**Product**
A folding four-rotor spraying drone with a 10 L tank, battery powered.

**Who needs it and why**
Small farms and spraying contractors treat plots that are too steep, wet or small for a tractor. One person drives out, unfolds the machine, fills it and sprays.

**Volume and price**
- 200 a year
- Middle of the market: cost matters, but so does a machine that can be repaired

**Flight**
- Carries 10 kg of liquid
- 12 minutes in the air with a full tank
- Take-off mass no more than 28 kg
- Full thrust at least 1.8 times the take-off weight

**Spraying**
- At least 1.5 L/min over a swath of at least 3 m
- No dripping once spraying stops
- Spray outlets withstand a 10 N sideways brush against the crop

**Size and handling**
- Ready to fly, without propellers: within 1,200 x 1,200 mm
- Folded, without propellers: within 650 x 650 mm and 600 mm high
- One person folds the arms in two minutes, without tools
- Filled from a canister through an opening at least 40 mm wide, with the batteries in place

**On the ground**
- Stands on a 20° slope, with the tank full or empty
- Survives a level landing at twice its full weight

**Environment**
- Outdoors and wet, with spray mist and crop chemicals
- 0 to 45 °C

**Open**
Materials, processes and suppliers are the designer's choice.

---

**What 10 kg of liquid asks of the rotors**

I budget 12.8 kg for the aircraft with batteries but without propellers. Thick laminate and milled joints could push that to 14 kg, so I size for 14. With 0.6 kg of propellers and 10 kg of liquid, that is 24.6 kg or 241 N, about 60 N per rotor in hover.

A 30 inch propeller should give 60 N at about 3,200 rpm and 1.7 N m. Thrust grows with speed squared, so 4,700 rpm gives 60 x (4,700/3,200)² = 130 N. Torque rises to 3.7 N m, against the motor's 4 N m peak and 2.5 N m rating. At 44.4 V and 120 rpm/V the motor idles at 5,300 rpm, so direct drive reaches this speed if windings, leads and packs lose under 5 V at full load.

Hover takes 4 x 1.7 N m x 335 rad/s = 2.3 kW at the shafts, or about 2.75 kW from the batteries. Two six-cell 16 Ah packs in series hold 710 Wh. Using 80% of that gives 12.4 minutes. A 24 inch propeller needs about a quarter more power for the same thrust and drops below 10 minutes, so it loses.

The rotors stand 696 mm from the centre, 984 mm from each neighbour. That leaves 222 mm between discs.

**Folding past a tank and four nozzles**

Fixed arms miss the transport size. Arms that fold down would swing the nozzles, which hang 216 mm under them, into the braces between the legs, and would leave the motor mounts 29 mm off the floor. So the arms fold sideways, all the same way, through 140°. The outermost corners of the folded hinges then lie 294 mm from the middle, which makes a 588 mm square. The price is a gap of only about 2 mm between each motor mount and the next hinge.

The fold pin stands 25.5 mm beside the tube's axis, so wires pass straight through the joint. Full thrust at 366 mm loads the hinge with 48 N m. If the pin took all of it, over two thirds of the 23.5 mm knuckle, each force would be about 3 kN. That is 60 MPa of shear in the 8 mm stainless pin.

A captive wing screw locks each arm. Its cone draws the end faces shut, and 4.25 turns free it. Disc springs squeeze the knuckle between friction washers, so a free arm stays where it is put.

**Arms and their roots**

The arms are 30 x 1.5 mm tubes of 7075 aluminium. At the outer root clamp the moment is 130 N x 516 mm = 67 N m, or 74 MPa, and bending beyond the clamp lifts the rotor end about 6 mm. A 25 mm tube of the same wall would rise 11 mm and tilt the rotor more.

Each root lies in two clamps 96 mm apart, between floor and roof. The outer clamp takes 130 x 617/96 = 835 N.

Both plates are 3 mm phenolic laminate. It insulates beside a high-current board and is routed without tooling. Carbon laminate would be lighter and stiffer, but dearer.

**Hanging the load from the legs**

Packs on the roof would raise the centre of gravity and block the hatch. I put them between tank and body. Tank and packs hang from brackets on the four legs, so their weight reaches the floor plate at its four leg sockets, close beside the outer root clamps.

The tank is 324 mm across. The 84 mm above its bowl hold about 6.6 L, and the bowl and nose hold the rest. The nose carries the filler out in front of the body, clear of the packs, with a 46 mm opening.

The legs lean 19° to a track of 484 mm. I estimate the centre of gravity at 340 mm when full and 405 mm when empty, so the worst tipping angle is atan(242/405) = 31°.

A landing at twice the weight puts 121 N on each leg. Even as a free cantilever up to the tank bracket, an 18 x 1 mm leg sees 121 x 101/215 = 57 MPa. A skid loaded at its very tip sees 84 MPa.

**Spraying without drips**

A bought diaphragm pump of 3.5 L/min sits on the right rear leg, near the height of the tank's outlet. One flat fan nozzle hangs under each motor mount. Four size 015 tips pass about 2.4 L/min at 3 bar. The front nozzles have anti-drip valves, and the rear strainers have sprung balls that shut below 0.35 bar.

A 10 N brush at a nozzle tip, 195 mm below the mount cover, bends the 2 mm cover to about 80 MPa across its screw holes.

**Processes for 200 aircraft**

Laminate plates are routed; tubes are sawn and drilled in jigs. Hinges, mounts and clamps are milled from 6061, because 800 of each hinge half a year do not repay a casting die. Motor bases and bells are turned, with bearing bore and stator seat cut in one chucking. The twelve tees per aircraft are one shape, and 2,400 a year justify a mould in glass-filled nylon. The HDPE tank is rotation-moulded in a simple two-part mould, round four threaded brass inserts. The single pump bracket is printed.

Wound stators, magnets, bearings, speed controllers, pump, nozzles, packs and avionics are bought.

**Wires and hoses**

The battery leads rise to a distribution board on the floor plate. A 150 A slow fuse links the packs. Hover draws about 62 A; short peaks near 210 A must stay within seconds.

Each arm's wires lie in a braided sleeve, in 2.25 loose turns in each tube. These hold 54 mm of slack for the 48 mm that the fold draws. The spray hose hangs below the hinge, between two clips, and swings as the arm folds.

**Assembly and service**

Tank, legs and skids go together first, then the floor plate. Finished arms are laid into open saddles on locating dowels and capped. Electronics, walls, roof and hatch follow.

The packs slide in from the left, and two straps hold them. A mount cover comes off with four screws and hangs by its leads, with the controller and nozzle on it. With its hose and plug pulled off, the outlet cap unscrews by hand for cleaning the strainer.

**Check against the brief**

- **Payload:** met, 10 L or 10 kg of water.
- **Flight time:** 12.4 minutes calculated for hover alone, about 12 with the pump running; nothing in hand, and less in hot air or with cold packs. To be tested at 0 and 45 °C; a shortfall asks for larger packs.
- **Take-off mass:** met, 23.4 kg as budgeted and 24.6 kg at the heavier estimate, against 28 kg.
- **Thrust:** 520/241 = 2.16 times the weight calculated, against 1.8; to be tested on a stand with nearly spent packs. If it is too low, the winding needs more rpm/V.
- **Flow, swath and dripping:** pump and tips are sized for the flow; all three to be tested.
- **Nozzle brush:** met by calculation for the cover, at about 80 MPa against a yield of some 500 MPa; the plastic nozzle body is to be tested.
- **Open size:** met, 1,076 mm square of 1,200 mm.
- **Folded size:** met, 588 mm square of 650 mm, and 510 mm high of 600 mm.
- **Folding:** the arms need no tools; the propellers need none only if their folded blades find room, which is to be tried; the two minutes are to be tested.
- **Filling:** met, 46 mm opening for at least 40 mm, packs in place.
- **Slope:** tipping met by calculation, 31° at worst against 20°; the foam's grip, which needs a friction coefficient of 0.36, is to be tested wet.
- **Landing:** tubes met by calculation, 84 MPa against about 240 MPa at yield; the floor plate's bending at the leg sockets is to be worked out; leg sockets, moulded tees and foam to be tested.
- **Wet use and temperature:** to be tested. The motors are open to mist, and still need sealed bearings and better rust protection on their blackened steel rings.
- **Volume:** the processes suit 200 a year.
- **Price:** not costed; parts and labour must be priced before release.
- **Repair:** a motor comes off with eight screws and one plug; other repairs are to be tried.

Some weak spots remain. Four rotors cannot fly on after one fails. So the flight controller is to keep the aircraft under a height limit and inside a boundary, and to start no motor until both are entered; the model lacks these settings yet. The boundary's distance from people has to be worked out, and may leave field edges unsprayed. On a steep plot the limit misses its purpose, because the barometer counts height from the take-off point; a sensor for height above ground has to be chosen and placed. The battery plugs are the only main switch, and hands reach them and the filler between the propellers. So the satellite receiver's pod on the roof carries a safety switch, which the pilot presses last, with the filler shut. From plugging in, and again after each disarming, the flight controller sends no motor commands until it is pressed, and even then only the radio starts them. So after landing the pilot disarms by radio before anyone comes near. Taking off the propellers needs a key, so I buy them with folding blades, at most 150 g each, and they stay on. The folded motors stand 407 mm apart in a square, and each pair of blades is to lie along one side of it, above the body. A spread blade reaches 381 mm from its motor's axis. That leaves the next hub only 26 mm and whatever the blade's pivot stands off the axis, so the room has to be tried with the chosen propeller. The wire sleeve must push itself back into its turns whenever an arm opens, which needs a cycle test.

The height sensor, the flight controller's limit settings and the folding blades are not in the model. I release no aircraft before all three, and the boundary's distance, are settled.

design.py (build123d, millimetres) builds the pieces and their assembly, and ends with product, the parts list, where each made piece names the folder of its shop programs. Its other words: bodies: what moves as one, the first standing still; joins: how the copies of a body hold; joints: a tree, each at 0 in the pose drawn; stops: copies that meet at the end of a range; cables: drawn only; order: each copy with the way it comes from, and how far; show: about six seconds of the product at work; carries: the load of its use; yearly: how many are made in a year; spec: the ratings, loads, sizes and flows of such a product; drives: what moves each axis; tools: tool points with their payload; balances: it walks, flies, swims or balances; tolerances: datums, sizes and fits that matter, by piece. Part 1 of 3:

FILE: design.py
"""Folding four-rotor crop sprayer with a 10 L tank, spread, with its propellers off."""
import math

from build123d import *


# Body: two plates, four walls and eight root clamps
ARM_Z = 447                      # height of the arms' axes
BODY_W, BODY_CORNER = 300, 37
PLATE, BODY_ROOM = 2, 42
DECK = 3
FLOOR_Z, ROOF_Z = ARM_Z - BODY_ROOM / 2, ARM_Z + BODY_ROOM / 2
HATCH_W, HATCH_L, HATCH_GAP = 100, 146, 1
SEAL_FREE, SPONGE_FREE = 1.2, 1.5          # a seal's free thickness over its fitted one, in solid and in sponge rubber
WALL_AT, WALL_L = 147, 226
TAB_AT, TAB_L, TAB_PLAY, TAB_RELIEF = 74, 30, 0.2, 2.4
WALL_SLOT_AT, WALL_SLOT = (36, 16), (9, 4)
WINDOW_AT, WINDOW, WINDOW_LEADS = (29, -133), (20, 12), ((3, -3), (2, 4))          # its leads as diameter and place
CLAMP_R = (79, 175)
CLAMP_W, CLAMP_T, CLAMP_GAP, CLAMP_PITCH = 48, 10, 1, 37
DOWEL_D, DOWEL_L = 3, 8
PILLAR_D, PILLAR_TAP = 6, 9
ROOF_PILLARS = [(138, 0), (0, 138), (-138, 0), (0, -138), (76, 0), (-76, 0)]
HATCH_PILLARS = [(0, 67), (0, -67), (28, 0), (-28, 0)]
GROMMET_AT, BUSHING_AT, GROMMET_HOLE = (110, 60), (0, 120), 24
TIE_W, TIE_T, TIE_HOLE = 3.6, 1, 4.5

# Arms: x runs outward from the centre, y to the side of the wing screw
ARM_ANGLES = (-45, 45, 135, -135)                # front right, rear right, rear left, front left
ROOT_R, FOLD_R, ROTOR_R = 70, 330, 696
ARM_D, ARM_WALL = 30, 1.5
SLEEVE_D, SLEEVE_FLATS, SLEEVE_BLEND = 35, 34, 5.5
SOCKET_D, SOCKET_DEPTH, WAY_D, LEAD_IN = ARM_D, 35, 27, 0.5          # H7 on the tube's h10: a push fit, which the pinch screw closes
HINGE_L, FLANGE_T, WAY_ROUND = 42, 8.5, 2
PIVOT_Y, PIVOT_D, KNUCKLE_R = -25.5, 8, 8
KNUCKLE_OUT = KNUCKLE_R - PIVOT_Y
CHEEK_L, CHEEK_TAPER, CHEEK_RISE = 21, 20, (-11, -17)          # ears and knuckle grow from a cheek along the sleeve
FORK_H, FORK_W, FORK_PLAY, FORK_ROOT, FRICTION_T = 38, 26, 0.5, 6, 1
KNUCKLE_Z = (FRICTION_T - FORK_W / 2, FORK_W / 2 - FORK_PLAY - FRICTION_T)
# The hinge pin's step presses knuckle and friction washers onto the lower ear; its nut sets the force on three nested
# disc springs DIN 2093 A 12.5. 1,500 N hold 4 N m, the folded arm's whole weight moment without its propeller. That adds 0.5 N m, but a 20 degree slope asks only a third of the sum
DISC_D, DISC_BORE, DISC_T, DISC_H, DISCS, DISC_SQUEEZE = 12.5, 6.2, 0.7, 1, 3, 0.18
JOURNAL_D, PIN_PLAY, PIN_TOP, PIN_END, PIN_THREAD, PIN_SET_BACK = 11, 0.03, 22.5, -30, 6, 0.5
KEY_L, KEY_SLOT, KEY_Z = 16, 3.2, FORK_H / 2 - 0.5          # a dowel in a slot of the upper ear keeps the pin from turning
PIN_NUT_Z = -FORK_H / 2 - (DISCS - 1) * DISC_T - DISC_H + DISC_SQUEEZE
FOLD = 140                       # folded, each mount stands 2 from the next hinge
RIB_T, RIB_OUT = 11, 29.5
TAPER = math.radians(CHEEK_TAPER)
TAPER_X = KNUCKLE_R * math.tan(TAPER / 2)
STOP_X = round(KNUCKLE_R * (math.sin(TAPER) + math.tan(math.radians(FOLD / 2) - TAPER) * math.cos(TAPER)), 2)          # the cheeks meet here when the arm is folded
WAIST_X, WAIST_Y, WAIST_R = (CHEEK_L, 32), -18, 4.5
CROSS_X, PINCH_X, PINCH_OUT = 20, 37, 23
CROSS_FIT = 3.05                 # the cross bolts clock the motor upright: sleeve and tube are reamed together in a levelling jig
GUARD_D, GUARD_L = 5, 25          # keeps the loom off a cross bolt's thread
LOOM_D, LOOM_R, LOOM_START, LOOM_EASE, SLACK_TURNS = 9.5, 8, 95, 18, 2.25          # the sleeved loom lies in springy turns in both tubes
SLIT, SAW_D, SAW_OUT, SAW_X = 1.5, 63, 18, 53          # the slit runs on through the waist, and stays open when the sleeve grips

# Lock: a captive wing screw in a lug of the inner half runs its plain tip into a tongue of the outer half
LOCK_X, LOCK_Z, LOCK_D, LOCK_PITCH, LOCK_TURNS = 2, 25, 8, 1.25, 4.25          # at the back stop the tip is clear, and the wings lie flat
LUG_Y, TONGUE_Y, LUG_R, LUG_ROUND = 0, (-6.8, -0.8), 6.5, 5
DOG_D, DOG_L, CONE_D, CONE_LAND = 4.2, 3.4, 6.4, 0.6          # the cone is smaller than the thread's root, and stays smooth
SEAT_D, SEAT_SINK, SEAT_DRAW = 4.8, 6.6, 0.15          # the seat lies a little outboard, so that the cone draws the faces shut
NECK_D, NECK_FLATS, FLATS_L, SHANK_L, KNOB_GAP = 6, 5, 8, 13, 0.7
PLUNGER_D, PLUNGER_L, PLUNGER_Y, PLUNGER_BALL = 4, 9, 14, 2.5          # its ball clicks onto the neck's flats, and its body is the back stop
LOCK_Y = SLEEVE_D / 2 + KNOB_GAP
CONE_Z = TONGUE_Y[1] - (SEAT_SINK - DOG_D) / 2 + SEAT_DRAW - LOCK_Y
THREAD_Z = (CONE_Z + (CONE_D - DOG_D) / 2 + CONE_LAND, PLUNGER_Y - PLUNGER_D / 2 - LOCK_TURNS * LOCK_PITCH - LOCK_Y)
KNOB_L, KNOB_SPAN, KNOB_HUB, KNOB_T, KNOB_PLAY, KNOB_PIN_Z, KNOB_PIN_L = 18, 24, 10.4, 3, 0.1, 8, 10
KNOB_WIDE, KNOB_END = 8, 11          # the wings taper, and at any angle clear the next arm's mount as it folds
CLIP_R, CLIP_W, CLIP_WALL, HOSE_DROP, COUPLER_DROP = (237, 448), 7, 2, 30, 35
CLIP_NECK, CLIP_SLIT, CLIP_SCREW = 6, 1.2, -21
HOSE_SAG, SAG_RUN = 10, 45          # between its clips the hose hangs below the hinge pin, and swings under it as the arm folds
COUPLER_AT = [(520, -12), (574, 0), (574, 0), (509, 0)]          # they hang in the hoses

# Motor mount, about the point where the rotor's axis crosses the arm's
MOUNT_X, MOUNT_W, MOUNT_Z = (-64, 52), 44, (-19, 19)
MOUNT_NOSE, MOUNT_BEVEL, MOUNT_WALL, MOUNT_TOP = 18, 3, 2.5, 3
MOUNT_MOUTH, MOUNT_EAR, MOUNT_CROSS, MOUNT_PINCH, MOUNT_SAW = -93, 10, -74, -88, -102
POCKET_R, COVER_TAP = 6, 7
COVER_SCREWS = [(x, s * y) for x, y in ((-58, 17), (44.5, 13.5)) for s in (1, -1)]
LOUVRE_X, LOUVRE_L, LOUVRE_W, LOUVRE_PITCH, LOUVRES, LOUVRE_DEPTH = (-35, 9), 27, 2, 5, 5, 5
MOUNT_BORE, AIR_X, AIR_SLOT, PLUG_X, PLUG_HOLE = 26, 35, (28, 9), -25, 18          # the motor's pilot, its air and its plug pass the top
PHASE_D, PHASE_X, PHASE_HOLE, PHASE_BENDS, PHASE_TURN = 4, -23, 10.5, (13.2, 13.2, 14), (39.5, -19.1)          # the phase leads lie in a loop over the controller
PHASE_PLUG_L, PHASE_PINS, PHASE_WALL = 15, 7.8, 3.5          # AMASS MT60
ESC_X, ESC_W, ESC_H, ESC_SCREWS = (-43, 37), 32, 16, [(-30, 0), (24, 0)]
PHASE_PLUG_AT = (3, 12, MOUNT_Z[0] + ESC_H + PHASE_PINS / 4 + PHASE_WALL)          # its socket is stuck on the controller

# Motor 8318, 36 slots and 42 magnets, from the mount's top face
MOTOR_D, RING_WALL, RING_Z = 92, 1.5, (7.5, 32)
BASE_PAD_D, BASE_D, BASE_T, BASE_H, BASE_CIRCLE = 52, 88, 6, 33, 40
BASE_PILOT_D, BASE_PILOT_H = MOUNT_BORE - 0.1, 2
BASE_SLOTS, BASE_SLOT_W, BASE_SLOT_R = 24, 4, 31
STATOR_D, STATOR_SEAT, STATOR_Z, STATOR_SLOTS, COIL_R, OVERHANG = 83, 31, (10, 28), 36, 35, 3
MAGNETS, MAGNET_T, MAGNET_Z = 42, 2.5, (9.5, 28.5)
BEARING_BORE, BEARING_D, BEARING_W, BEARING_Z, BEARING_LIP = 12, 24, 6, (5, 24), 21.5          # 6901
CIRCLIP_GROOVE, CIRCLIP_T = 25.2, 1.2          # DIN 472 24 x 1.2
BELL_RIM_Z, BELL_TOP_Z, BELL_FLAT_D, BELL_BORE = 38, 42, 40, 85
BELL_CEILING, BELL_PAD_Z, BELL_PAD_D, BELL_HUB_D = 36, 34, 41, 15.5
VENTS, VENT_H, VENT_DEPTH, VENT_SAW = 12, 2.5, 4, 40
PROP_CIRCLE, PILOT_D, PILOT_H = 32, 14, 2          # seat of a 30 inch propeller: 4 x M4 round a pilot
RING_GLUE, SHAFT_PRESS, STATOR_GLUE, SHAFT_TAP = 0.06, 0.03, 0.05, 12
PRELOAD_GAP, PRELOAD_T = 0.6, 0.8          # a wave washer under the hub, drawn flat, loads both bearings with 20 N, the way of the thrust
SPACER_D, SPACER_L = BEARING_D - 0.2, BEARING_Z[1] - BEARING_Z[0] - BEARING_W

# Drop tubes and nozzles, from the cover's underside
DROP_X, DROP_SOCKET_D, DROP_SOCKET_L, DROP_HEAD, DROP_SEAT = -52, 22, 46, 6, 32
DROP_SCREWS, DROP_WINDOW, DROP_WINDOW_Z, TRIM_T, DROP_PIN_Z = 5.5, (24, 11), -19, 0.8, -40
DROP_L = (104, 132)              # front, with anti-drip valves, and rear
VALVE_BODY_L, PLAIN_BODY_L, VALVE_Z = 42, 14, -16
SPIGOT_L, SPIGOT_SCREW, SPIGOT_PORT = 26, 7, 11
HOSE_D, FEED_D, SUCTION_D, HOSE_BEND = 8, 10, 12, 26

# Landing gear: a leg's frame stands on the skid's axis, with z up the leg and x outward
TUBE_D, TUBE_WALL, TUBE_PLAY = 18, 1, 0.2
TRACK, LEG_Y, LEAN = 484, 121, 19
SKID_L, FOAM_D, FOAM_BORE, FOAM_L = 540, 36, 16, 135
SKID_Z = FOAM_D / 2
BRACE_S, BRACE_Y = 125, 77
TEE_D, TEE_RUN, TEE_BRANCH, TEE_SEAT, TEE_BOLT, TEE_FLATS = 23, 26, 30, 11, 21, 24
SIN, COS = math.sin(math.radians(LEAN)), math.cos(math.radians(LEAN))
LEG_TOP_S = (FLOOR_Z - DECK - SKID_Z) / COS
BRACE_X, BRACE_Z = TRACK / 2 - BRACE_S * SIN, SKID_Z + BRACE_S * COS
LEG_SOCKET_D, LEG_SOCKET_L, LEG_SOCKET_HEAD, LEG_BOLT, LEG_CIRCLE, LEG_TAP = 25, 46, 18, 36, 13, 9
LEG_L = round(LEG_TOP_S - LEG_SOCKET_HEAD - TEE_SEAT - 0.2, 1)

# Tank, rails, tray and packs
TANK_D, TANK_WALL, TANK_TOP, TANK_KNEE, TANK_SUMP, TANK_EDGE = 324, 3, 311, 224, 152, 18
BOWL_POINT = (105, 174)
CROWN, CROWN_H, CROWN_R = (152, 230), 10, 40
OUTLET_D, OUTLET_Z, OUTLET_BORE, OUTLET_PITCH = 55, 138, 42, 4
RIDGE_H, RIDGE_CREST, RIDGE_ANGLE, RIDGE_PLAY, RIDGE_TURNS = 1.5, 0.8, 60, 0.3, 2          # the moulded threads of both necks
OUTLET_RIDGE, FILLER_RIDGE, RIDGE_LASH = 2, -10.8, 0.25          # where they begin, from the necks' ends; what a tight cap takes up
OUTLET_CAP_D, OUTLET_CAP_H, OUTLET_FLOOR, GASKET_T = 68, 19, 6, 2
FLUTES, FLUTE_D, FLUTE_DEPTH = 12, 10, 2
ELBOW_AT, ELBOW_THREAD, LEVEL_AT, LEVEL_THREAD, PORT_SEAL = (-9, -7), 13.16, (8.5, 8.5), 10, 1.25          # G1/4 and M10
FILLER_AT, FILLER_D, FILLER_BORE, FILLER_BLEND = (0, -210, 330.5), 59.5, 46, 2
NOSE_R, NOSE_FLARE, NOSE_ROOT, NOSE_EDGE = 38, 14, -90, 5          # the nose lifts the filler over the level of 10 L, at z = 308
NOSE_TOP, NOSE_CHIN, NOSE_FOOT, NOSE_RAKE = 315, 295, 225, 35          # its underside
FILLER_PITCH, FILLER_SEAL = 4.23, 1.5          # 63-485 canister neck: 62.5 over the thread, six to the inch
INSERT_AT, INSERT_D, INSERT_L, INSERT_TAP = (98, 90), 10, 12, 9          # closed M5 inserts, moulded into the roof
BRACKET_T, BRACKET_W, BRACKET_D, BRACKET_ELBOW, BRACKET_BLEND = 8, 16, 28, 15.5, 4.5
BRACKET_EAR, BRACKET_PINCH, BRACKET_SLIT, BRACKET_SINK = (22, 14), 17, 2, (10.5, 3)
BRACKET_Z = TANK_TOP + BRACKET_T / 2
BRACKET_X = TRACK / 2 - (BRACKET_Z - SKID_Z) * SIN / COS
RAIL_X, RAIL_L, RAIL_SCREW_AT, RAIL_Z = (81, 115), 218, (109, 103), TANK_TOP + BRACKET_T
RAIL_T = 4
RAIL_WINDOWS = [[(99, 26), (106, 41), (96, 61), (89.5, 57)], [(104, 74), (97, 62), (94, 74)], [(104, 79), (102, 93), (93, 79)]]
TRAY_SPACER_D, SPACER_H, SPACERS = 8, 3, [(s * 86, y) for y in (101, -50) for s in (-1, 1)]
TRAY_Z, TRAY_W, TRAY_Y, TRAY_EAR = RAIL_Z + RAIL_T + SPACER_H, 160, (-62, 106), 10
TRAY_PITCH, TRAY_SLOT, TRAY_ROWS = 6.3, 3.2, [(-50, 16), (-19, 26), (13, 26), (45, 26), (77, 26)]
TRAY_BANKS = [(-41.5, 10), (0, 2), (41.5, 10)]          # each row's slots, as middle and count
PACK, PACK_BOSS, PACK_Y, STRAP_X, STRAP_W, STRAP_T = (190, 65, 76), (13, 20, 21), 29, 50, 20, 1.5
STRIP_X, STRIP = 75.5, (8, 2 * PACK[1], 1)          # rubber under the packs
STOP_LEG, STOP_WALL, STOP_Y, STOP_SCREWS = 15, 2, (-22, 48), [(105, y) for y in (-14, 14)]          # the packs go in from the left, up to an angle
STOP_PAD, STOP_LIP = (12, 74, 2), 2          # rubber on its face, which stands over its edges
PACK_Z = TRAY_Z + DECK + STRIP[2]
COLLAR_D, COLLAR_L, COLLAR_PINCH = 26, 36, 16
PUMP_S, PUMP_Y, PUMP_FOOT, PUMP_PORT_X, PUMP_PORT = 170, 64, 30, 19, 38
PUMP_SCREWS = [(x, z) for x in (-20, 22) for z in (-15, 15)]
DRIVER_S = 262

# Under the floor, all beside the packs and none over them: feed elbow, flow meter, three tees and the main fuse
PORT_D, PORT_L, PORT_SEAT, PORT_TIE, COLLET_L = HOSE_D + 6, 20, 9, 11, 6
UNDER_Z = FLOOR_Z - DECK - PORT_D / 2
FEED_AT = (120, 25)
BRANCH_X, BRANCH_Y, MIDDLE_Y = 133, -75, -106
METER_AT, METER_D, METER_L, METER_TIE = (60, -60), 24, 60, 22
FUSE_Y, FUSE_L, FUSE_PITCH, FUSE_TIE, LUG_L, LUG_DIP = 102, 56, 32, 24, 14, 55

# Electronics in the body
BOARD_W, BOARD_CORNER, BOARD_T, BOARD_LIFT, BOARD_HOLE, BOARD_PASS = 116, 21, 2, 4, 3.2, 8
BOARD_Z = FLOOR_Z + BOARD_LIFT + BOARD_T
BOARD_SCREWS = [(x, y) for x in (-50, 50) for y in (-23, 23)]
QS8, XT60, XT30, JWPF = ((27, 13, 22), 13), ((16, 8, 9), 7.2), ((10, 5, 8), 5), ((8, 6, 12), 2)          # connectors: one half's size, and the pins' pitch
XT60_R, XT30_R, MAIN_PADS = 52, 47, [(-7, 46), (7, 46)]
XT30_AT, XT60_HOLE, XT30_HOLE, MAIN_HOLE = [(XT30_R, 0), (-XT30_R, 0)], 4.5, 1.8, 5.5
QS8_X, QS8_Z, QS8_SPLAY, MAIN_D, MAIN_PITCH = 34.5, 355, 45, 8, 14          # 6 AWG leads
PUMP_PLUG_AT, PUMP_PLUG_WAY = (135, 73, 356), (-0.35, -0.3, 1)
LEVEL_PLUG_AT, LEVEL_PLUG_WAY = (68, 20, 114), (1, 0.25, 0.4)
CONTROLLER, PAD_T = (38, 54, 16), 3
POWER, POWER_AT, RECEIVER, RECEIVER_AT = (44, 28, 12), (-112, 20), (38, 24, 12), (-112, -54)
POD_AT, LAMP_AT = (-23, -106), (56, -120)

CLEAR = {3: 3.4, 4: 4.5, 5: 5.5}
PITCH = {3: 0.5, 4: 0.7, 5: 0.8, 6: 1}
UP, DOWN, EAST, WEST, NORTH, SOUTH = (0, 0, 1), (0, 0, -1), (1, 0, 0), (-1, 0, 0), (0, 1, 0), (0, -1, 0)
FOOT = (Align.CENTER, Align.CENTER, Align.MIN)
CUT = Mode.SUBTRACT


def polar(r, angle):
    return r * math.cos(math.radians(angle)), r * math.sin(math.radians(angle))


def rod(d, start, way, length, mode=Mode.ADD):
    with Locations(Plane(start, z_dir=way)):
        Cylinder(d / 2, length, align=FOOT, mode=mode)


def hole(d, start, way, depth):
    rod(d, start, way, depth, CUT)


def tapped(d, start, way, depth):
    """A blind thread, drilled three pitches deeper."""
    hole(d, start, way, depth)
    hole(d - PITCH[d], start, way, depth + 3 * PITCH[d])


def mouth(d, start, way):
    """The lead-in of a bore."""
    with Locations(Plane(start, z_dir=way)):
        Cone(d / 2 + LEAD_IN, d / 2, LEAD_IN, align=FOOT, mode=CUT)


def block(x, y, z, mode=Mode.ADD):
    """A box between the limits x, y and z."""
    with Locations((min(x), min(y), min(z))):
        Box(*(abs(b - a) for a, b in (x, y, z)), align=Align.MIN, mode=mode)


def both(size):
    return -size / 2, size / 2


def half_section(*corners):
    """The half section of a round piece, as (radius, z)."""
    with BuildSketch(Plane.XZ) as section:
        Polygon(*corners, align=None)
    return section.sketch


# ---------------------------------------------------------------- body

def clamp_screws(r):
    return [(Rot(0, 0, a) * Pos(r, y)).position for a in ARM_ANGLES for y in both(CLAMP_PITCH)]


def leg_screws():
    return [(*polar(LEG_CIRCLE / 2, a), 0) for a in (0, 120, 240)]


INNER_SCREWS, OUTER_SCREWS = ([(p.X, p.Y) for p in clamp_screws(r)] for r in CLAMP_R)
HATCH_SCREWS = [p for p in INNER_SCREWS if abs(p[0]) < HATCH_W / 2]
ROOF_SCREWS = [p for p in INNER_SCREWS if p not in HATCH_SCREWS] + OUTER_SCREWS
SOCKET_SCREWS = [(sx * (TRACK / 2 - LEG_TOP_S * SIN + x), sy * LEG_Y + y) for sx in (1, -1) for sy in (-1, 1) for x, y, _ in leg_screws()]

# The ties under the floor, each as its place and the direction of what it holds
TIES = [((FEED_AT[0], FEED_AT[1] - PORT_TIE), 90), ((METER_AT[0] + METER_TIE, METER_AT[1]), 0), *[((x, BRANCH_Y - PORT_TIE), 90) for x in (BRANCH_X, -BRANCH_X)],
        ((0, MIDDLE_Y + PORT_TIE), 90), *[((x, FUSE_Y), 0) for x in both(2 * FUSE_TIE)]]


def body_outline():
    """The outline that both plates share, with the slots for the walls' tabs."""
    with BuildSketch() as outline:
        Rectangle(BODY_W, BODY_W)
        chamfer(outline.vertices(), BODY_CORNER)
        fillet(outline.vertices(), 3)
        with PolarLocations(WALL_AT, 4), Locations((0, TAB_AT), (0, -TAB_AT)):
            SlotCenterToCenter(TAB_L, PLATE + TAB_PLAY, rotation=90, mode=CUT)
    return outline.sketch


def make_top_plate():
    with BuildPart() as plate:
        with BuildSketch():
            add(body_outline())
            RectangleRounded(HATCH_W + 2 * HATCH_GAP, HATCH_L + 2 * HATCH_GAP, 2 + HATCH_GAP, mode=CUT)
            with Locations(WINDOW_AT):
                RectangleRounded(*WINDOW, 2, mode=CUT)
            with Locations(*ROOF_SCREWS, *ROOF_PILLARS):
                Circle(CLEAR[3] / 2, mode=CUT)
        extrude(amount=DECK)
    return plate.part


def make_hatch():
    with BuildPart() as hatch:
        with BuildSketch():
            RectangleRounded(HATCH_W, HATCH_L, 2)
            with Locations(*HATCH_SCREWS, *HATCH_PILLARS):
                Circle(CLEAR[3] / 2, mode=CUT)
        extrude(amount=DECK)
    return hatch.part


def make_bottom_plate():
    with BuildPart() as plate:
        with BuildSketch():
            add(body_outline())
            with Locations(*INNER_SCREWS, *OUTER_SCREWS, *ROOF_PILLARS, *HATCH_PILLARS, *BOARD_SCREWS):
                Circle(CLEAR[3] / 2, mode=CUT)
            with Locations(*SOCKET_SCREWS):
                Circle(CLEAR[4] / 2, mode=CUT)
            with Locations(GROMMET_AT, BUSHING_AT):
                Circle(GROMMET_HOLE / 2, mode=CUT)
            with Locations(*[Location(at, turn) for at, turn in TIES]), GridLocations(0, PORT_D + TIE_T, 1, 2):
                Circle(TIE_HOLE / 2, mode=CUT)
        extrude(amount=DECK)
    return plate.part


def make_side_wall(slotted=False):
    with BuildPart() as wall:
        with BuildSketch():
            Rectangle(WALL_L, BODY_ROOM)
            with Locations((TAB_AT, 0), (-TAB_AT, 0)):
                Rectangle(TAB_L, BODY_ROOM + 2 * DECK)
                with GridLocations(TAB_L + TAB_RELIEF, BODY_ROOM, 2, 2):          # reliefs let the plates seat at the tabs' roots
                    Circle(TAB_RELIEF / 2, mode=CUT)
            if slotted:
                with Locations(WALL_SLOT_AT):
                    SlotOverall(*WALL_SLOT, mode=CUT)
        extrude(amount=PLATE)
    return wall.part


def make_slotted_wall():
    return make_side_wall(slotted=True)


def clamp_half(side):
    """The outline of the lower (-1) or upper (1) half of a root clamp, about the tube's axis."""
    with BuildSketch() as outline:
        with Locations((0, side * (BODY_ROOM + CLAMP_GAP) / 4)):
            Rectangle(CLAMP_W, (BODY_ROOM - CLAMP_GAP) / 2)
        Circle(ARM_D / 2, mode=CUT)
        chamfer([v for v in outline.vertices() if abs(v.X) < ARM_D / 2], LEAD_IN)
    return outline.sketch


def make_root_saddle():
    with BuildPart() as saddle:
        extrude(clamp_half(-1), CLAMP_T / 2, both=True)
        for x in both(CLAMP_PITCH):
            hole(3, (x, -BODY_ROOM / 2, 0), NORTH, BODY_ROOM / 2)
        hole(DOWEL_D, (0, -BODY_ROOM / 2, 0), NORTH, BODY_ROOM / 2)          # the dowel clocks the arm
    return saddle.part


def make_root_cap():
    with BuildPart() as cap:
        extrude(clamp_half(1), CLAMP_T / 2, both=True)
        for x in both(CLAMP_PITCH):
            hole(CLEAR[3], (x, 0, 0), NORTH, BODY_ROOM / 2)
    return cap.part


def make_pillar():
    with BuildPart() as pillar:
        rod(PILLAR_D, (0, 0, 0), UP, BODY_ROOM)
        chamfer(pillar.edges().filter_by(GeomType.CIRCLE), 0.3)
        tapped(3, (0, 0, 0), UP, PILLAR_TAP)
        tapped(3, (0, 0, BODY_ROOM), DOWN, PILLAR_TAP)
    return pillar.part


def make_distribution_board():
    with BuildPart() as board:
        with BuildSketch() as outline:
            Rectangle(BOARD_W, BOARD_W)
            chamfer(outline.vertices(), BOARD_CORNER)
            with Locations(*BOARD_SCREWS):
                Circle(BOARD_HOLE / 2, mode=CUT)
            with Locations(*HATCH_PILLARS[2:]):
                Circle(BOARD_PASS / 2, mode=CUT)
            with Locations(*MAIN_PADS):          # plated holes for the battery leads and the sockets' pins
                Circle(MAIN_HOLE / 2, mode=CUT)
            with PolarLocations(XT60_R, 4, 45), GridLocations(0, XT60[1], 1, 2):
                Circle(XT60_HOLE / 2, mode=CUT)
            with Locations(*XT30_AT), GridLocations(0, XT30[1], 1, 2):
                Circle(XT30_HOLE / 2, mode=CUT)
        extrude(amount=BOARD_T)
    return board.part


# ---------------------------------------------------------------- tubes

# Each tube: diameter, wall, ends along x, and its holes as (x, direction, diameter, through both walls)
SHOULDER = HINGE_L - SOCKET_DEPTH
# A drop tube has a hole for the socket's screw on either hand, so that its nozzle stands square on a left or a right arm
DROP_PINS = [(-DROP_PIN_Z - DROP_SEAT, (0, *polar(1, a - 90)), CLEAR[3], False) for a in ARM_ANGLES[:2]]
TUBES = {
    "inner": (ARM_D, ARM_WALL, (ROOT_R, FOLD_R - SHOULDER), [(CLAMP_R[0], UP, CROSS_FIT, False), (FOLD_R - CROSS_X, UP, CROSS_FIT, True)]),
    "outer": (ARM_D, ARM_WALL, (FOLD_R + SHOULDER, ROTOR_R + MOUNT_MOUTH + SOCKET_DEPTH), [(FOLD_R + CROSS_X, UP, CROSS_FIT, True), (ROTOR_R + MOUNT_CROSS, NORTH, CROSS_FIT, True)]),
    "leg": (TUBE_D, TUBE_WALL, (TEE_SEAT, TEE_SEAT + LEG_L), [(s, UP, CLEAR[3], True) for s in (TEE_BOLT, BRACE_S, LEG_TOP_S - LEG_BOLT)]),
    "skid": (TUBE_D, TUBE_WALL, both(SKID_L), [(y, UP, CLEAR[3], True) for y in both(2 * LEG_Y)]),
    "side": (TUBE_D, TUBE_WALL, both(2 * (LEG_Y - TEE_SEAT) - 1), [(y, UP, CLEAR[3], True) for y in both(2 * BRACE_Y)] + [(y, (0, -COS, SIN), CLEAR[3], True) for y in both(2 * (LEG_Y - TEE_BOLT))]),
    "cross": (TUBE_D, TUBE_WALL, both(round(2 * (BRACE_X - TEE_SEAT) - 1)), [(x, UP, CLEAR[3], True) for x in both(2 * (BRACE_X - TEE_BOLT))]),
    "front drop": (TUBE_D, TUBE_WALL, (0, DROP_L[0]), [*DROP_PINS, (DROP_L[0] - SPIGOT_SCREW, UP, CLEAR[3], False)]),
    "rear drop": (TUBE_D, TUBE_WALL, (0, DROP_L[1]), [*DROP_PINS, (DROP_L[1] - SPIGOT_SCREW, UP, CLEAR[3], False)]),
}


def drilled_tube(kind):
    d, wall, (start, end), holes = TUBES[kind]
    with BuildPart() as tube:
        with BuildSketch(Plane.YZ.offset(start)):
            Circle(d / 2)
            Circle(d / 2 - wall, mode=CUT)
        extrude(amount=end - start)
        for x, way, size, through in holes:
            hole(size, Vector(x, 0, 0) - Vector(way) * d, way, 2 * d if through else d)
    return tube.part


def make_inner_tube():
    return drilled_tube("inner")


def make_outer_tube():
    return drilled_tube("outer")


def make_leg():
    return drilled_tube("leg")


def make_skid():
    return drilled_tube("skid")


def make_side_brace():
    return drilled_tube("side")


def make_cross_brace():
    return drilled_tube("cross")


def make_front_drop_tube():
    return drilled_tube("front drop")


def make_rear_drop_tube():
    return drilled_tube("rear drop")


# ---------------------------------------------------------------- fold hinge

def sleeve_section(turn=0):
    """A sleeve for the arm tube: two flats for the cross bolt, and a rib for the pinch screw."""
    with BuildSketch() as section:
        Circle(SLEEVE_D / 2)
        Rectangle(SLEEVE_D, SLEEVE_FLATS, mode=Mode.INTERSECT)
        Rectangle(RIB_OUT, RIB_T, align=(Align.MAX, Align.CENTER))
        fillet([v for v in section.vertices() if abs(abs(v.Y) - RIB_T / 2) < 0.01 and v.X > -SLEEVE_D / 2], SLEEVE_BLEND)
    return section.sketch.rotate(Axis.Z, turn)


def cheek_section(side):
    """The sleeve with the cheek at its side; on the inner half the cheek rises to the fork's height."""
    top = SLEEVE_FLATS / 2
    edge = [(0, top), (CHEEK_RISE[0], top), (CHEEK_RISE[1], FORK_H / 2), (-KNUCKLE_OUT, FORK_H / 2)] if side < 0 else [(0, top), (-KNUCKLE_OUT, top)]
    with BuildSketch() as section:
        Circle(SLEEVE_D / 2)
        Rectangle(SLEEVE_D, SLEEVE_FLATS, mode=Mode.INTERSECT)
        Polygon(*edge, *[(y, -z) for y, z in edge[::-1]], align=None)
        if side < 0:
            fillet([v for v in section.vertices() if abs(v.X - CHEEK_RISE[0]) < 0.01], SLEEVE_BLEND)
    return section.sketch


def hinge_half(side):
    """What both halves share. side: -1 the inner half, 1 the outer; their faces butt at x = 0."""
    top = SLEEVE_FLATS / 2
    with BuildPart() as half:
        extrude(Plane.YZ * sleeve_section(), HINGE_L, dir=(side, 0, 0))
        extrude(Plane.YZ * cheek_section(side), CHEEK_L, dir=(side, 0, 0))
        block((0, side * FLANGE_T), (0, SLEEVE_D / 2), (0, top))
        with BuildSketch(Plane.XY):          # the cheek tapers, and the rib is cut back between it and the pinch screw's ear
            Polygon((side * TAPER_X, -KNUCKLE_OUT), (side * CHEEK_L, -KNUCKLE_OUT), (side * CHEEK_L, (CHEEK_L - TAPER_X) * math.tan(TAPER) - KNUCKLE_OUT), align=None)
        extrude(amount=FORK_H, both=True, mode=CUT)
        with BuildSketch(Plane.XY):
            with Locations((side * sum(WAIST_X) / 2, WAIST_Y)):
                RectangleRounded(WAIST_X[1] - WAIST_X[0], 30, WAIST_R, align=(Align.CENTER, Align.MAX))
        extrude(amount=top, both=True, mode=CUT)
        with BuildSketch(Plane.XY):
            with Locations((side * (SAW_X + SAW_D / 2), -SAW_OUT)):
                SlotCenterToCenter(SAW_D, SAW_D)
        extrude(amount=SLIT / 2, both=True, mode=CUT)
        hole(SOCKET_D, (side * HINGE_L, 0, 0), (-side, 0, 0), SOCKET_DEPTH)
        mouth(SOCKET_D, (side * HINGE_L, 0, 0), (-side, 0, 0))
        hole(WAY_D, (0, 0, 0), (side, 0, 0), HINGE_L)
        fillet(half.faces().sort_by(Axis.X)[0 if side > 0 else -1].inner_wires()[0].edges(), WAY_ROUND)          # the loom runs over this edge
        hole(CROSS_FIT, (side * CROSS_X, 0, top), DOWN, SLEEVE_FLATS)
        hole(CLEAR[3], (side * PINCH_X, -PINCH_OUT, 0), UP, RIB_T)
        hole(3, (side * PINCH_X, -PINCH_OUT, 0), DOWN, RIB_T)
    return half.part


def lock_lug(side):
    """The outline of the lug that stands on a half's flange and reaches over the other half."""
    nose = LOCK_X - side * LUG_R
    with BuildSketch(Plane.XZ) as lug:
        Polygon((side * FLANGE_T, SLEEVE_FLATS / 2), (0, SLEEVE_FLATS / 2), (0, LOCK_Z - LUG_R), (nose, LOCK_Z - LUG_R),
                (nose, LOCK_Z + LUG_R), (side * FLANGE_T, LOCK_Z + LUG_R), align=None)
        fillet(lug.vertices().group_by(Axis.Y)[-1], LUG_ROUND)
    return lug.sketch


KEY_END, KEY_FLOOR = JOURNAL_D / 2 - KEY_L, KEY_Z - DOWEL_D / 2 - FORK_PLAY


def key_slot():
    with BuildSketch() as slot:
        SlotCenterPoint((KEY_END / 2, PIVOT_Y), (KEY_END, PIVOT_Y), KEY_SLOT)
    return slot.sketch


def make_inner_hinge():
    high = FORK_H / 2
    with BuildPart() as hinge:
        add(hinge_half(-1))
        rod(2 * KNUCKLE_R, (0, PIVOT_Y, -high), UP, FORK_H)
        block((-STOP_X, KNUCKLE_R), (-KNUCKLE_OUT, -SLEEVE_FLATS / 2), both(FORK_W), CUT)
        for z in both(FORK_W - FORK_ROOT):          # the ears have round roots, with the stop between them
            hole(FORK_ROOT, (-STOP_X, -SLEEVE_FLATS / 2, z), SOUTH, KNUCKLE_OUT)
        hole(PIVOT_D, (0, PIVOT_Y, 0), DOWN, high)
        hole(JOURNAL_D, (0, PIVOT_Y, 0), UP, high)
        mouth(JOURNAL_D, (0, PIVOT_Y, high), DOWN)
        extrude(Pos(0, 0, KEY_FLOOR) * key_slot(), high, dir=UP, mode=CUT)
        extrude(Pos(0, LUG_Y, 0) * lock_lug(-1), SLEEVE_D / 2 - LUG_Y, dir=NORTH)
        hole(LOCK_D, (LOCK_X, LUG_Y, LOCK_Z), NORTH, SLEEVE_D)
        hole(PLUNGER_D, (LOCK_X, PLUNGER_Y, LOCK_Z), WEST, LOCK_X + FLANGE_T)
    return hinge.part


def make_outer_hinge():
    top, (low, high), seat = SLEEVE_FLATS / 2, KNUCKLE_Z, (LOCK_X + SEAT_DRAW, TONGUE_Y[1], LOCK_Z)
    with BuildPart() as hinge:
        add(hinge_half(1))
        for z in ((high, top), (low, -top)):
            block((0, CHEEK_L), (-KNUCKLE_OUT, -top), z, CUT)
        rod(2 * KNUCKLE_R, (0, PIVOT_Y, low), UP, high - low)
        hole(PIVOT_D, (0, PIVOT_Y, top), DOWN, SLEEVE_FLATS)
        mouth(PIVOT_D, (0, PIVOT_Y, high), DOWN)
        extrude(Pos(0, TONGUE_Y[0], 0) * lock_lug(1), TONGUE_Y[1] - TONGUE_Y[0], dir=NORTH)
        with Locations(Plane(seat, z_dir=NORTH)):
            CounterSinkHole(SEAT_D / 2, SEAT_SINK / 2, TONGUE_Y[1] - TONGUE_Y[0], 90)
    return hinge.part


PIN_STEP, PIN_SHOULDER = KNUCKLE_Z[1] + FRICTION_T, PIN_SET_BACK - FORK_H / 2


def make_hinge_pin():
    """A journal for the upper ear, a shank for knuckle and lower ear, and a thread for the nut that sets the friction."""
    journal, shank, stud = (JOURNAL_D - PIN_PLAY) / 2, (PIVOT_D - PIN_PLAY) / 2, PIN_THREAD / 2
    with BuildPart() as pin:
        revolve(half_section((0, PIN_END), (stud - 0.7, PIN_END), (stud, PIN_END + 0.7), (stud, PIN_SHOULDER), (shank - LEAD_IN, PIN_SHOULDER), (shank, PIN_SHOULDER + LEAD_IN),
                             (shank, PIN_STEP), (journal, PIN_STEP), (journal, PIN_TOP - 1), (journal - 1, PIN_TOP), (0, PIN_TOP)), Axis.Z)
        hole(DOWEL_D, (-JOURNAL_D, 0, KEY_Z), EAST, 2 * JOURNAL_D)
    return pin.part


FLATS_Z = PLUNGER_Y + PLUNGER_D / 2 - LOCK_Y


def make_lock_pin():
    """From the knob's foot: a shank for the knob above; a neck with two flats, a thread, a cone and a plain tip below."""
    tip, (start, end) = CONE_Z - DOG_L, THREAD_Z
    dog, cone, crest, neck = DOG_D / 2, CONE_D / 2, LOCK_D / 2, NECK_D / 2
    with BuildPart() as pin:
        revolve(half_section((0, tip), (dog - 0.6, tip), (dog, tip + 1), (dog, CONE_Z), (cone, start - CONE_LAND), (cone, start), (crest, start + crest - cone), (crest, end),
                             (neck, end), (neck, SHANK_L - LEAD_IN), (neck - LEAD_IN, SHANK_L), (0, SHANK_L)), Axis.Z)
        for s in (1, -1):          # in line with the wings
            block((s * NECK_FLATS / 2, s * crest), both(LOCK_D), (FLATS_Z - FLATS_L, FLATS_Z), CUT)
        hole(DOWEL_D, (0, -crest, KNOB_PIN_Z), NORTH, LOCK_D)
    return pin.part


def knob_bore():
    with BuildPart() as bore:
        Cone((NECK_D + KNOB_PLAY) / 2 + 0.12, (NECK_D + KNOB_PLAY) / 2, SHANK_L + 0.5, align=FOOT)
    return bore.part


def knob_blank():
    """As moulded."""
    with BuildPart() as knob:
        revolve(half_section((0, 0), (KNOB_HUB / 2, 0), (KNOB_HUB / 2 - 0.4, KNOB_L - 4), (3, KNOB_L - 2), (0, KNOB_L - 2)), Axis.Z)
        for z, span, thick in ((0, KNOB_SPAN, KNOB_T), (KNOB_WIDE, KNOB_SPAN - 0.5, KNOB_T - 0.3), (KNOB_L, KNOB_END, KNOB_T - 0.7)):
            with BuildSketch(Plane.XY.offset(z)):
                SlotOverall(span, thick)
        loft(ruled=True)
        add(knob_bore(), mode=CUT)
    return knob.part


def make_wing_knob():
    with BuildPart() as knob:
        add(knob_blank())
        hole(DOWEL_D, (0, -KNOB_HUB, KNOB_PIN_Z), NORTH, 2 * KNOB_HUB)
    return knob.part


def clip_bores():
    """The screw draws the large ring shut on the arm; the hose slides in the small one."""
    with BuildPart() as bores:
        rod(ARM_D, (0, 0, 0), UP, CLIP_W)
        with Locations((0, -HOSE_DROP, 0)):
            Cone(HOSE_D / 2 + 0.3, HOSE_D / 2 + 0.2, CLIP_W, align=FOOT)
        with BuildSketch():
            Rectangle(CLIP_SLIT, HOSE_DROP, align=(Align.CENTER, Align.MAX))
        extrude(amount=CLIP_W, taper=1)
    return bores.part


def clip_blank():
    """As moulded."""
    with BuildPart() as clip:
        with BuildSketch() as outline:
            Circle(ARM_D / 2 + CLIP_WALL)
            with Locations((0, -HOSE_DROP)):
                Circle(HOSE_D / 2 + CLIP_WALL + 0.2)
            Rectangle(CLIP_NECK, HOSE_DROP, align=(Align.CENTER, Align.MAX))
            fillet([v for v in outline.vertices() if abs(abs(v.X) - CLIP_NECK / 2) < 0.01], 1)
        extrude(amount=CLIP_W, taper=0.6)
        add(clip_bores(), mode=CUT)
    return clip.part


def make_hose_clip():
    with BuildPart() as clip:
        add(clip_blank())
        hole(CLEAR[3], (-CLIP_NECK, CLIP_SCREW, CLIP_W / 2), EAST, 2 * CLIP_NECK)
    return clip.part


# ---------------------------------------------------------------- motor mount

def mount_outline():
    with BuildSketch() as outline:
        with Locations((sum(MOUNT_X) / 2, 0)):
            Rectangle(MOUNT_X[1] - MOUNT_X[0], MOUNT_W)
        fillet(outline.vertices().group_by(Axis.X)[-1], MOUNT_NOSE)
        chamfer(outline.vertices().group_by(Axis.X)[0], MOUNT_BEVEL)
    return outline.sketch


def mount_pocket():
    """The room for the speed controller; its corners stand back for the cover's screws."""
    start, end, side = MOUNT_MOUTH + SOCKET_DEPTH + 1.5, MOUNT_X[1] - MOUNT_WALL, MOUNT_W / 2 - MOUNT_WALL
    corners = [(start, 10), (start + 10, side), (end - 15.5, side), (end, 4)]
    with BuildSketch() as pocket:
        Polygon(*[(x, -y) for x, y in corners], *corners[::-1], align=None)
        fillet(pocket.vertices(), POCKET_R)
    return pocket.sketch


def air_slot():
    with BuildSketch() as slot:
        with Locations((AIR_X, 0)):
            SlotOverall(*AIR_SLOT, rotation=90)
    return slot.sketch


def make_motor_mount():
    low, high = MOUNT_Z
    with BuildPart() as mount:
        extrude(Pos(0, 0, low) * mount_outline(), high - low)
        extrude(Plane.YZ.offset(MOUNT_MOUTH) * sleeve_section(90), MOUNT_X[0] - MOUNT_MOUTH, dir=EAST)
        block((MOUNT_MOUTH + MOUNT_EAR, MOUNT_X[0]), both(MOUNT_W), (low, -RIB_OUT), CUT)
        extrude(Pos(0, 0, low) * mount_pocket(), high - low - MOUNT_TOP, dir=UP, mode=CUT)
        with BuildSketch(Plane.XZ):
            with Locations((MOUNT_SAW - SAW_D / 2, -SAW_OUT)):
                SlotCenterToCenter(SAW_D, SAW_D)
        extrude(amount=SLIT / 2, both=True, mode=CUT)
        hole(SOCKET_D, (MOUNT_MOUTH, 0, 0), EAST, SOCKET_DEPTH)
        mouth(SOCKET_D, (MOUNT_MOUTH, 0, 0), EAST)
        hole(WAY_D, (MOUNT_MOUTH, 0, 0), EAST, SOCKET_DEPTH + 5)
        hole(CROSS_FIT, (MOUNT_CROSS, -SLEEVE_D / 2, 0), NORTH, SLEEVE_D)
        hole(CLEAR[3], (MOUNT_PINCH, 0, -PINCH_OUT), SOUTH, RIB_T)
        hole(3, (MOUNT_PINCH, 0, -PINCH_OUT), NORTH, RIB_T)
        with BuildSketch(Plane.XY.offset(high)):
            Circle(MOUNT_BORE / 2)
            with PolarLocations(BASE_CIRCLE / 2, 4, 45):
                Circle(CLEAR[4] / 2)
            with Locations((PLUG_X, 0)):
                Circle(PLUG_HOLE / 2)
            add(air_slot())
        extrude(amount=-MOUNT_TOP, mode=CUT)
        for x, d in ((0, MOUNT_BORE), (PLUG_X, PLUG_HOLE)):
            mouth(d, (x, 0, high), DOWN)
        for s in (1, -1):
            with BuildSketch(Plane.XZ.offset(s * MOUNT_W / 2)):
                with Locations(*[(x, 0) for x in LOUVRE_X]), GridLocations(0, LOUVRE_PITCH, 1, LOUVRES):
                    SlotOverall(LOUVRE_L, LOUVRE_W)
            extrude(amount=-s * LOUVRE_DEPTH, mode=CUT)
        for x, y in COVER_SCREWS:
            tapped(3, (x, y, low), UP, COVER_TAP)
    return mount.part


def make_mount_cover():
    with BuildPart() as cover:
        with BuildSketch():
            add(mount_outline())
            with Locations(*COVER_SCREWS, *ESC_SCREWS, (DROP_X, DROP_SCREWS), (DROP_X, -DROP_SCREWS)):
                Circle(CLEAR[3] / 2, mode=CUT)
        extrude(amount=PLATE)
    return cover.part


def drop_window(trim=0):
    """The hose enters the socket here."""
    with BuildSketch(Plane.YZ) as window:
        with Locations((0, DROP_WINDOW_Z)):
            SlotOverall(*[size - 2 * trim for size in DROP_WINDOW], rotation=90)
    return window.sketch


def make_drop_socket():
    bore = TUBE_D + TUBE_PLAY
    with BuildPart() as socket:
        revolve(half_section((0, 0), (DROP_SOCKET_D / 2, 0), (DROP_SOCKET_D / 2, LEAD_IN - DROP_SOCKET_L), (DROP_SOCKET_D / 2 - LEAD_IN, -DROP_SOCKET_L),
                             (bore / 2 + LEAD_IN, -DROP_SOCKET_L), (bore / 2, LEAD_IN - DROP_SOCKET_L), (bore / 2, -DROP_SEAT),
                             (TUBE_D / 2 - TUBE_WALL, -DROP_SEAT), (TUBE_D / 2 - TUBE_WALL, -DROP_HEAD), (0, -DROP_HEAD)), Axis.Z)
        extrude(drop_window(), DROP_SOCKET_D, dir=WEST, mode=CUT)
        for y in both(2 * DROP_SCREWS):
            hole(3, (0, y, 0), DOWN, DROP_HEAD)
        hole(3, (0, 0, DROP_PIN_Z), WEST, DROP_SOCKET_D)
    return socket.part


# ---------------------------------------------------------------- motor

GROOVE_Z = BEARING_Z[1] + BEARING_W
SHAFT_END, HUB_Z = BEARING_Z[0], GROOVE_Z + PRELOAD_GAP


def make_motor_base():
    seat, bore, pilot = (STATOR_SEAT - STATOR_GLUE) / 2, BEARING_D / 2, BASE_PILOT_D / 2
    with BuildPart() as base:
        revolve(half_section((BEARING_LIP / 2, -BASE_PILOT_H), (pilot - LEAD_IN, -BASE_PILOT_H), (pilot, LEAD_IN - BASE_PILOT_H), (pilot, 0),
                             (BASE_PAD_D / 2, 0), (BASE_PAD_D / 2, 1.5), (BASE_D / 2 - 3, 1.5), (BASE_D / 2, BASE_T - 0.5), (BASE_D / 2, BASE_T),
                             (seat + 1.5, BASE_T), (seat + 1.5, STATOR_Z[0]), (seat, STATOR_Z[0]), (seat, BASE_H - LEAD_IN), (seat - LEAD_IN, BASE_H),
                             (bore + LEAD_IN, BASE_H), (bore, BASE_H - LEAD_IN), (bore, GROOVE_Z + CIRCLIP_T + 0.1), (CIRCLIP_GROOVE / 2, GROOVE_Z + CIRCLIP_T + 0.1),
                             (CIRCLIP_GROOVE / 2, GROOVE_Z), (bore, GROOVE_Z), (bore, BEARING_Z[0]), (BEARING_LIP / 2, BEARING_Z[0])), Axis.Z)
        with BuildSketch():
            with PolarLocations(BASE_SLOT_R + 10, BASE_SLOTS, 180 / BASE_SLOTS):
                SlotCenterToCenter(20, BASE_SLOT_W)
            with PolarLocations(BASE_CIRCLE / 2, 4, 45):
                Circle(2)
            with Locations((PHASE_X, 0)):
                Circle(PHASE_HOLE / 2)
        extrude(amount=BASE_T, mode=CUT)
    return base.part


def make_bearing_spacer():
    with BuildPart() as spacer:
        rod(SPACER_D, (0, 0, 0), UP, SPACER_L)
        hole(BEARING_LIP, (0, 0, 0), UP, BEARING_Z[1])
    return spacer.part


def make_motor_bell():
    rim, spigot = MOTOR_D / 2, MOTOR_D / 2 - RING_WALL - RING_GLUE / 2
    with BuildPart() as bell:
        revolve(half_section((BEARING_BORE / 2, HUB_Z), (BELL_HUB_D / 2, HUB_Z), (BELL_HUB_D / 2, BELL_PAD_Z), (BELL_PAD_D / 2, BELL_PAD_Z), (BELL_PAD_D / 2, BELL_CEILING),
                             (BELL_BORE / 2, BELL_CEILING), (BELL_BORE / 2, MAGNET_Z[1]), (spigot - LEAD_IN, MAGNET_Z[1]), (spigot, MAGNET_Z[1] + LEAD_IN), (spigot, RING_Z[1]),
                             (rim, RING_Z[1]), (rim, BELL_RIM_Z - 0.5), (rim - 0.5, BELL_RIM_Z), (BELL_FLAT_D / 2, BELL_TOP_Z),
                             (BEARING_BORE / 2 + 0.3, BELL_TOP_Z), (BEARING_BORE / 2, BELL_TOP_Z - 0.3)), Axis.Z)
        with BuildSketch(Plane.XY.offset(BELL_CEILING)):
            with PolarLocations(rim - VENT_DEPTH + VENT_SAW / 2, VENTS):
                Circle(VENT_SAW / 2)
        extrude(amount=-VENT_H, mode=CUT)
        with Locations((0, 0, BELL_TOP_Z)), PolarLocations(PROP_CIRCLE / 2, 4, 45):
            Hole(2)
    return bell.part


def make_flux_ring():
    outer, inner, (low, high) = MOTOR_D / 2, MOTOR_D / 2 - RING_WALL, RING_Z
    with BuildPart() as ring:
        revolve(half_section((inner, low), (outer, low), (outer, high), (inner + 0.3, high), (inner, high - 0.3)), Axis.Z)
    return ring.part


def make_motor_shaft():
    journal, seat, top = BEARING_BORE / 2, (BEARING_BORE + SHAFT_PRESS) / 2, BELL_TOP_Z + PILOT_H
    with BuildPart() as shaft:
        revolve(half_section((0, SHAFT_END), (journal - LEAD_IN, SHAFT_END), (journal, SHAFT_END + LEAD_IN), (journal, HUB_Z), (seat, HUB_Z + 1), (seat, BELL_TOP_Z),
                             (PILOT_D / 2, BELL_TOP_Z), (PILOT_D / 2, top - LEAD_IN), (PILOT_D / 2 - LEAD_IN, top), (0, top)), Axis.Z)
        hole(5 - PITCH[5], (0, 0, 0), UP, top)
        hole(5, (0, 0, SHAFT_END), UP, SHAFT_TAP)
    return shaft.part

def make_stator_core():
    with BuildPart() as core:
        with BuildSketch(Plane.XY.offset(STATOR_Z[0])):
            Circle(STATOR_D / 2)
            Circle(STATOR_D / 2 - 1.5, mode=CUT)
            with PolarLocations(STATOR_D / 2, STATOR_SLOTS, 180 / STATOR_SLOTS):
                Rectangle(5, 1.8, mode=CUT)
            with PolarLocations(STATOR_D / 2 - 7, STATOR_SLOTS):
                Rectangle(12, 2.6)
            Circle(STATOR_D / 2 - 12)
            Circle(STATOR_D / 2 - 15.5, mode=CUT)
            with PolarLocations(STATOR_SEAT / 2 + 6, 6):
                Rectangle(11, 4)
            Circle(STATOR_SEAT / 2 + 2.5)
            Circle(STATOR_SEAT / 2, mode=CUT)
        extrude(amount=STATOR_Z[1] - STATOR_Z[0])
        mouth(STATOR_SEAT, (0, 0, STATOR_Z[0]), UP)
    return core.part


def make_stator_winding():
    low, high = STATOR_Z
    with BuildPart() as winding:
        with BuildSketch(Plane.XY.offset(low - OVERHANG)):
            with PolarLocations(COIL_R, STATOR_SLOTS):
                Rectangle(9, 4.8)
        extrude(amount=high - low + 2 * OVERHANG)
        with BuildSketch(Plane.XY.offset(low)):
            with PolarLocations(COIL_R, STATOR_SLOTS):
                Rectangle(10, 2.6)
        extrude(amount=high - low, mode=CUT)
        revolve(half_section((COIL_R - 6, low - OVERHANG), (COIL_R - 4, low - OVERHANG), (COIL_R - 4, low - 1), (COIL_R - 6, low - 1)), Axis.Z)          # the wires from coil to coil
        block((5 - COIL_R, PHASE_X + PHASE_D), both(8), (low - OVERHANG, low - 1))          # their sleeved joints with the leads
    return winding.part


def make_magnet_ring():
    outer, (low, high) = MOTOR_D / 2 - RING_WALL - 0.03, MAGNET_Z
    with BuildPart() as magnets:
        revolve(half_section((outer - MAGNET_T, low), (outer, low), (outer, high), (outer - MAGNET_T, high)), Axis.Z)
        with BuildSketch(Plane.XY.offset(low + 1)):
            with PolarLocations(outer - MAGNET_T / 2, MAGNETS):
                Rectangle(2 * MAGNET_T, 1.2)
        extrude(amount=high - low, mode=CUT)
    return magnets.part


def make_circlip():
    with BuildPart() as circlip:
        rod(CIRCLIP_GROOVE, (0, 0, 0), UP, CIRCLIP_T)
        hole(20.6, (0, 0, 0), UP, CIRCLIP_T)
        block((0, BEARING_D), both(6), (0, CIRCLIP_T), CUT)
    return circlip.part


# ---------------------------------------------------------------- landing gear

def tee_bores():
    """The three cores of a tee, each with 0.6 degrees of draft: as (start, direction, length)."""
    return [((0, 0, 0), EAST, TEE_RUN / 2), ((0, 0, 0), WEST, TEE_RUN / 2), ((0, TEE_SEAT, 0), NORTH, TEE_BRANCH - TEE_SEAT)]


def tee_core(length):
    r = (TUBE_D + TUBE_PLAY) / 2
    wide = r + length * math.tan(math.radians(0.6))
    return half_section((0, 0), (r, 0), (wide, length - LEAD_IN), (wide + LEAD_IN, length), (0, length))


def make_tee():
    with BuildPart() as tee:
        rod(TEE_D, (-TEE_RUN / 2, 0, 0), EAST, TEE_RUN)
        rod(TEE_D - 0.4, (0, 0, 0), NORTH, TEE_BRANCH)
        for way in (UP, DOWN):          # seats for the bolts' heads and nuts
            with Locations(*[Plane((0, y, 0), z_dir=way) for y in (0, TEE_BOLT)]):
                Cone(4.5, 4, TEE_FLATS / 2, align=FOOT)
        for start, way, length in tee_bores():
            revolve(Plane(start, z_dir=way) * tee_core(length), Axis(start, way), mode=CUT)
        for y in (0, TEE_BOLT):
            hole(CLEAR[3], (0, y, -TEE_FLATS / 2), UP, TEE_FLATS)
    return tee.part


LEG_TOP = Rot(0, LEAN, 0)          # the level top face, in a socket's frame


def make_leg_socket():
    bore, low = (TUBE_D + TUBE_PLAY) / 2, -LEG_SOCKET_L
    with BuildPart() as socket:
        revolve(half_section((0, 6), (LEG_SOCKET_D / 2, 6), (LEG_SOCKET_D / 2, low + 1), (LEG_SOCKET_D / 2 - 1, low), (bore + LEAD_IN, low), (bore, low + LEAD_IN),
                             (bore, -LEG_SOCKET_HEAD), (0, -LEG_SOCKET_HEAD)), Axis.Z)
        split(bisect_by=Plane(LEG_TOP), keep=Keep.BOTTOM)
        for at in leg_screws():
            tapped(4, (LEG_TOP * Pos(at)).position, (-SIN, 0, -COS), LEG_TAP)
        hole(CLEAR[3], (-LEG_SOCKET_D / 2, 0, -LEG_BOLT), EAST, LEG_SOCKET_D)
    return socket.part


def make_skid_sleeve():
    with BuildPart() as sleeve:
        rod(FOAM_D, (0, 0, 0), UP, FOAM_L)
        hole(FOAM_BORE, (0, 0, 0), UP, FOAM_L)
    return sleeve.part


# ---------------------------------------------------------------- tank

FILLER = Pos(FILLER_AT)
INSERTS, RAIL_SCREWS = ([(sx * x, sy * y) for sx in (1, -1) for sy in (-1, 1)] for x, y in (INSERT_AT, RAIL_SCREW_AT))


def thread_turns(root, pitch, start, turns, play=0):
    """The ridge of a neck's thread, turn by turn; with play, the groove of its cap."""
    slope = math.tan(math.radians(RIDGE_ANGLE / 2))
    inner, outer, crest = root / 2 - 0.2, root / 2 + RIDGE_H + play, (RIDGE_CREST + play) / 2
    foot = crest + (outer - inner) * slope
    with BuildPart() as turn:
        sweep(half_section((inner, -foot), (outer, -crest), (outer, crest), (inner, foot)), Helix(pitch, pitch, root / 2, mode=Mode.PRIVATE), is_frenet=True)
    return [Pos(0, 0, start + k * pitch) * Rot(0, 0, 90) * turn.part for k in range(turns)]


def tank_nose(inset):
    """The nose with the filler's neck; its underside falls toward the tank, so that it drains."""
    r, rake = NOSE_R - inset, math.radians(NOSE_RAKE)
    x, y = polar(r, -NOSE_FLARE)
    root = x + (NOSE_ROOT - FILLER_AT[1] - y) * math.tan(math.radians(NOSE_FLARE))
    chin = NOSE_CHIN + inset * (1 - math.sin(rake)) / math.cos(rake)
    with BuildSketch() as plan:
        with BuildLine():
            Polyline((x, FILLER_AT[1] + y), (root, NOSE_ROOT), (-root, NOSE_ROOT), (-x, FILLER_AT[1] + y))
            ThreePointArc((-x, FILLER_AT[1] + y), (0, FILLER_AT[1] - r), (x, FILLER_AT[1] + y))
        make_face()
    with BuildPart() as nose:
        extrude(Pos(0, 0, chin) * plan.sketch, NOSE_TOP - inset - chin, dir=UP)
        fillet(nose.edges().group_by(Axis.Z)[-1].filter_by(lambda edge: edge.center().Y < NOSE_ROOT - 1), NOSE_EDGE - inset)
        extrude(Pos(0, 0, chin) * plan.sketch, (chin - NOSE_FOOT) / math.sin(rake), dir=(0, math.cos(rake), -math.sin(rake)))
        rod(FILLER_D - 2 * inset, Vector(FILLER_AT) - (0, 0, inset), DOWN, FILLER_AT[2] - NOSE_TOP)
        fillet([edge for edge in nose.edges().filter_by(Plane.XY) if edge.is_closed and edge.center().Z < NOSE_TOP + 1], FILLER_BLEND + inset)
    return nose.part


def insert_boss(wall):
    """The melt coats an insert as it does the mould, and seals it off from the liquid."""
    r = INSERT_D / 2 + wall
    with BuildSketch(Plane.XZ) as section:
        Polygon((0, 0), (0, -INSERT_L - wall), (r, -INSERT_L - wall), (r, -wall), (r + 2, -wall), (r + 2, 0), align=None)
        for z, radius in ((-INSERT_L - wall, wall), (-wall, 1.5)):
            fillet([v for v in section.vertices() if abs(v.X - r) + abs(v.Y - z) < 0.01], radius)
    with BuildPart() as boss:
        revolve(section.sketch, Axis.Z)
    return boss.part


def tank_form(inset=0):
    """The tank as a full solid: the mould's cavity, or with an inset the room for the liquid."""
    with BuildSketch(Plane.XZ) as section:
        with BuildLine():
            Polyline((0, OUTLET_Z), (OUTLET_D / 2, OUTLET_Z), (OUTLET_D / 2, TANK_SUMP))
            ThreePointArc((OUTLET_D / 2, TANK_SUMP), BOWL_POINT, (TANK_D / 2, TANK_KNEE))
            Polyline((TANK_D / 2, TANK_KNEE), (TANK_D / 2, TANK_TOP), (0, TANK_TOP))
            mirror(about=Plane.YZ)
        make_face()
        for z, radius in ((TANK_TOP, TANK_EDGE), (TANK_KNEE, TANK_EDGE), (TANK_SUMP, 2)):
            fillet([v for v in section.vertices() if abs(v.Y - z) < 0.01 and abs(v.X) > 1], radius)
        if inset:
            offset(amount=-inset)
        split(bisect_by=Plane.YZ)
    with BuildPart() as form:
        revolve(section.sketch, Axis.Z)
        for z, back in ((TANK_TOP - inset - 1, inset * 0.4 - 1), (TANK_TOP + CROWN_H - inset, inset * 0.4 + CROWN_H)):
            with BuildSketch(Plane.XY.offset(z)):
                RectangleRounded(CROWN[0] - 2 * back, CROWN[1] - 2 * back, CROWN_R - back)
        loft()
        add(tank_nose(inset))
        if inset:          # the melt rounds the corners behind the necks' lips
            fillet([edge for end in (0, -1) for edge in form.faces().sort_by(Axis.Z)[end].edges()], 1.9)
            for x, y in INSERTS:
                add(Pos(x, y, TANK_TOP) * insert_boss(inset), mode=CUT)
        else:
            for x, y in INSERTS:
                hole(INSERT_D, (x, y, TANK_TOP), DOWN, INSERT_L)
            for ridge in thread_turns(OUTLET_D, OUTLET_PITCH, OUTLET_Z + OUTLET_RIDGE, RIDGE_TURNS):
                add(ridge)
            for ridge in thread_turns(FILLER_D, FILLER_PITCH, FILLER_RIDGE, RIDGE_TURNS):
                add(FILLER * ridge)
    return form.part
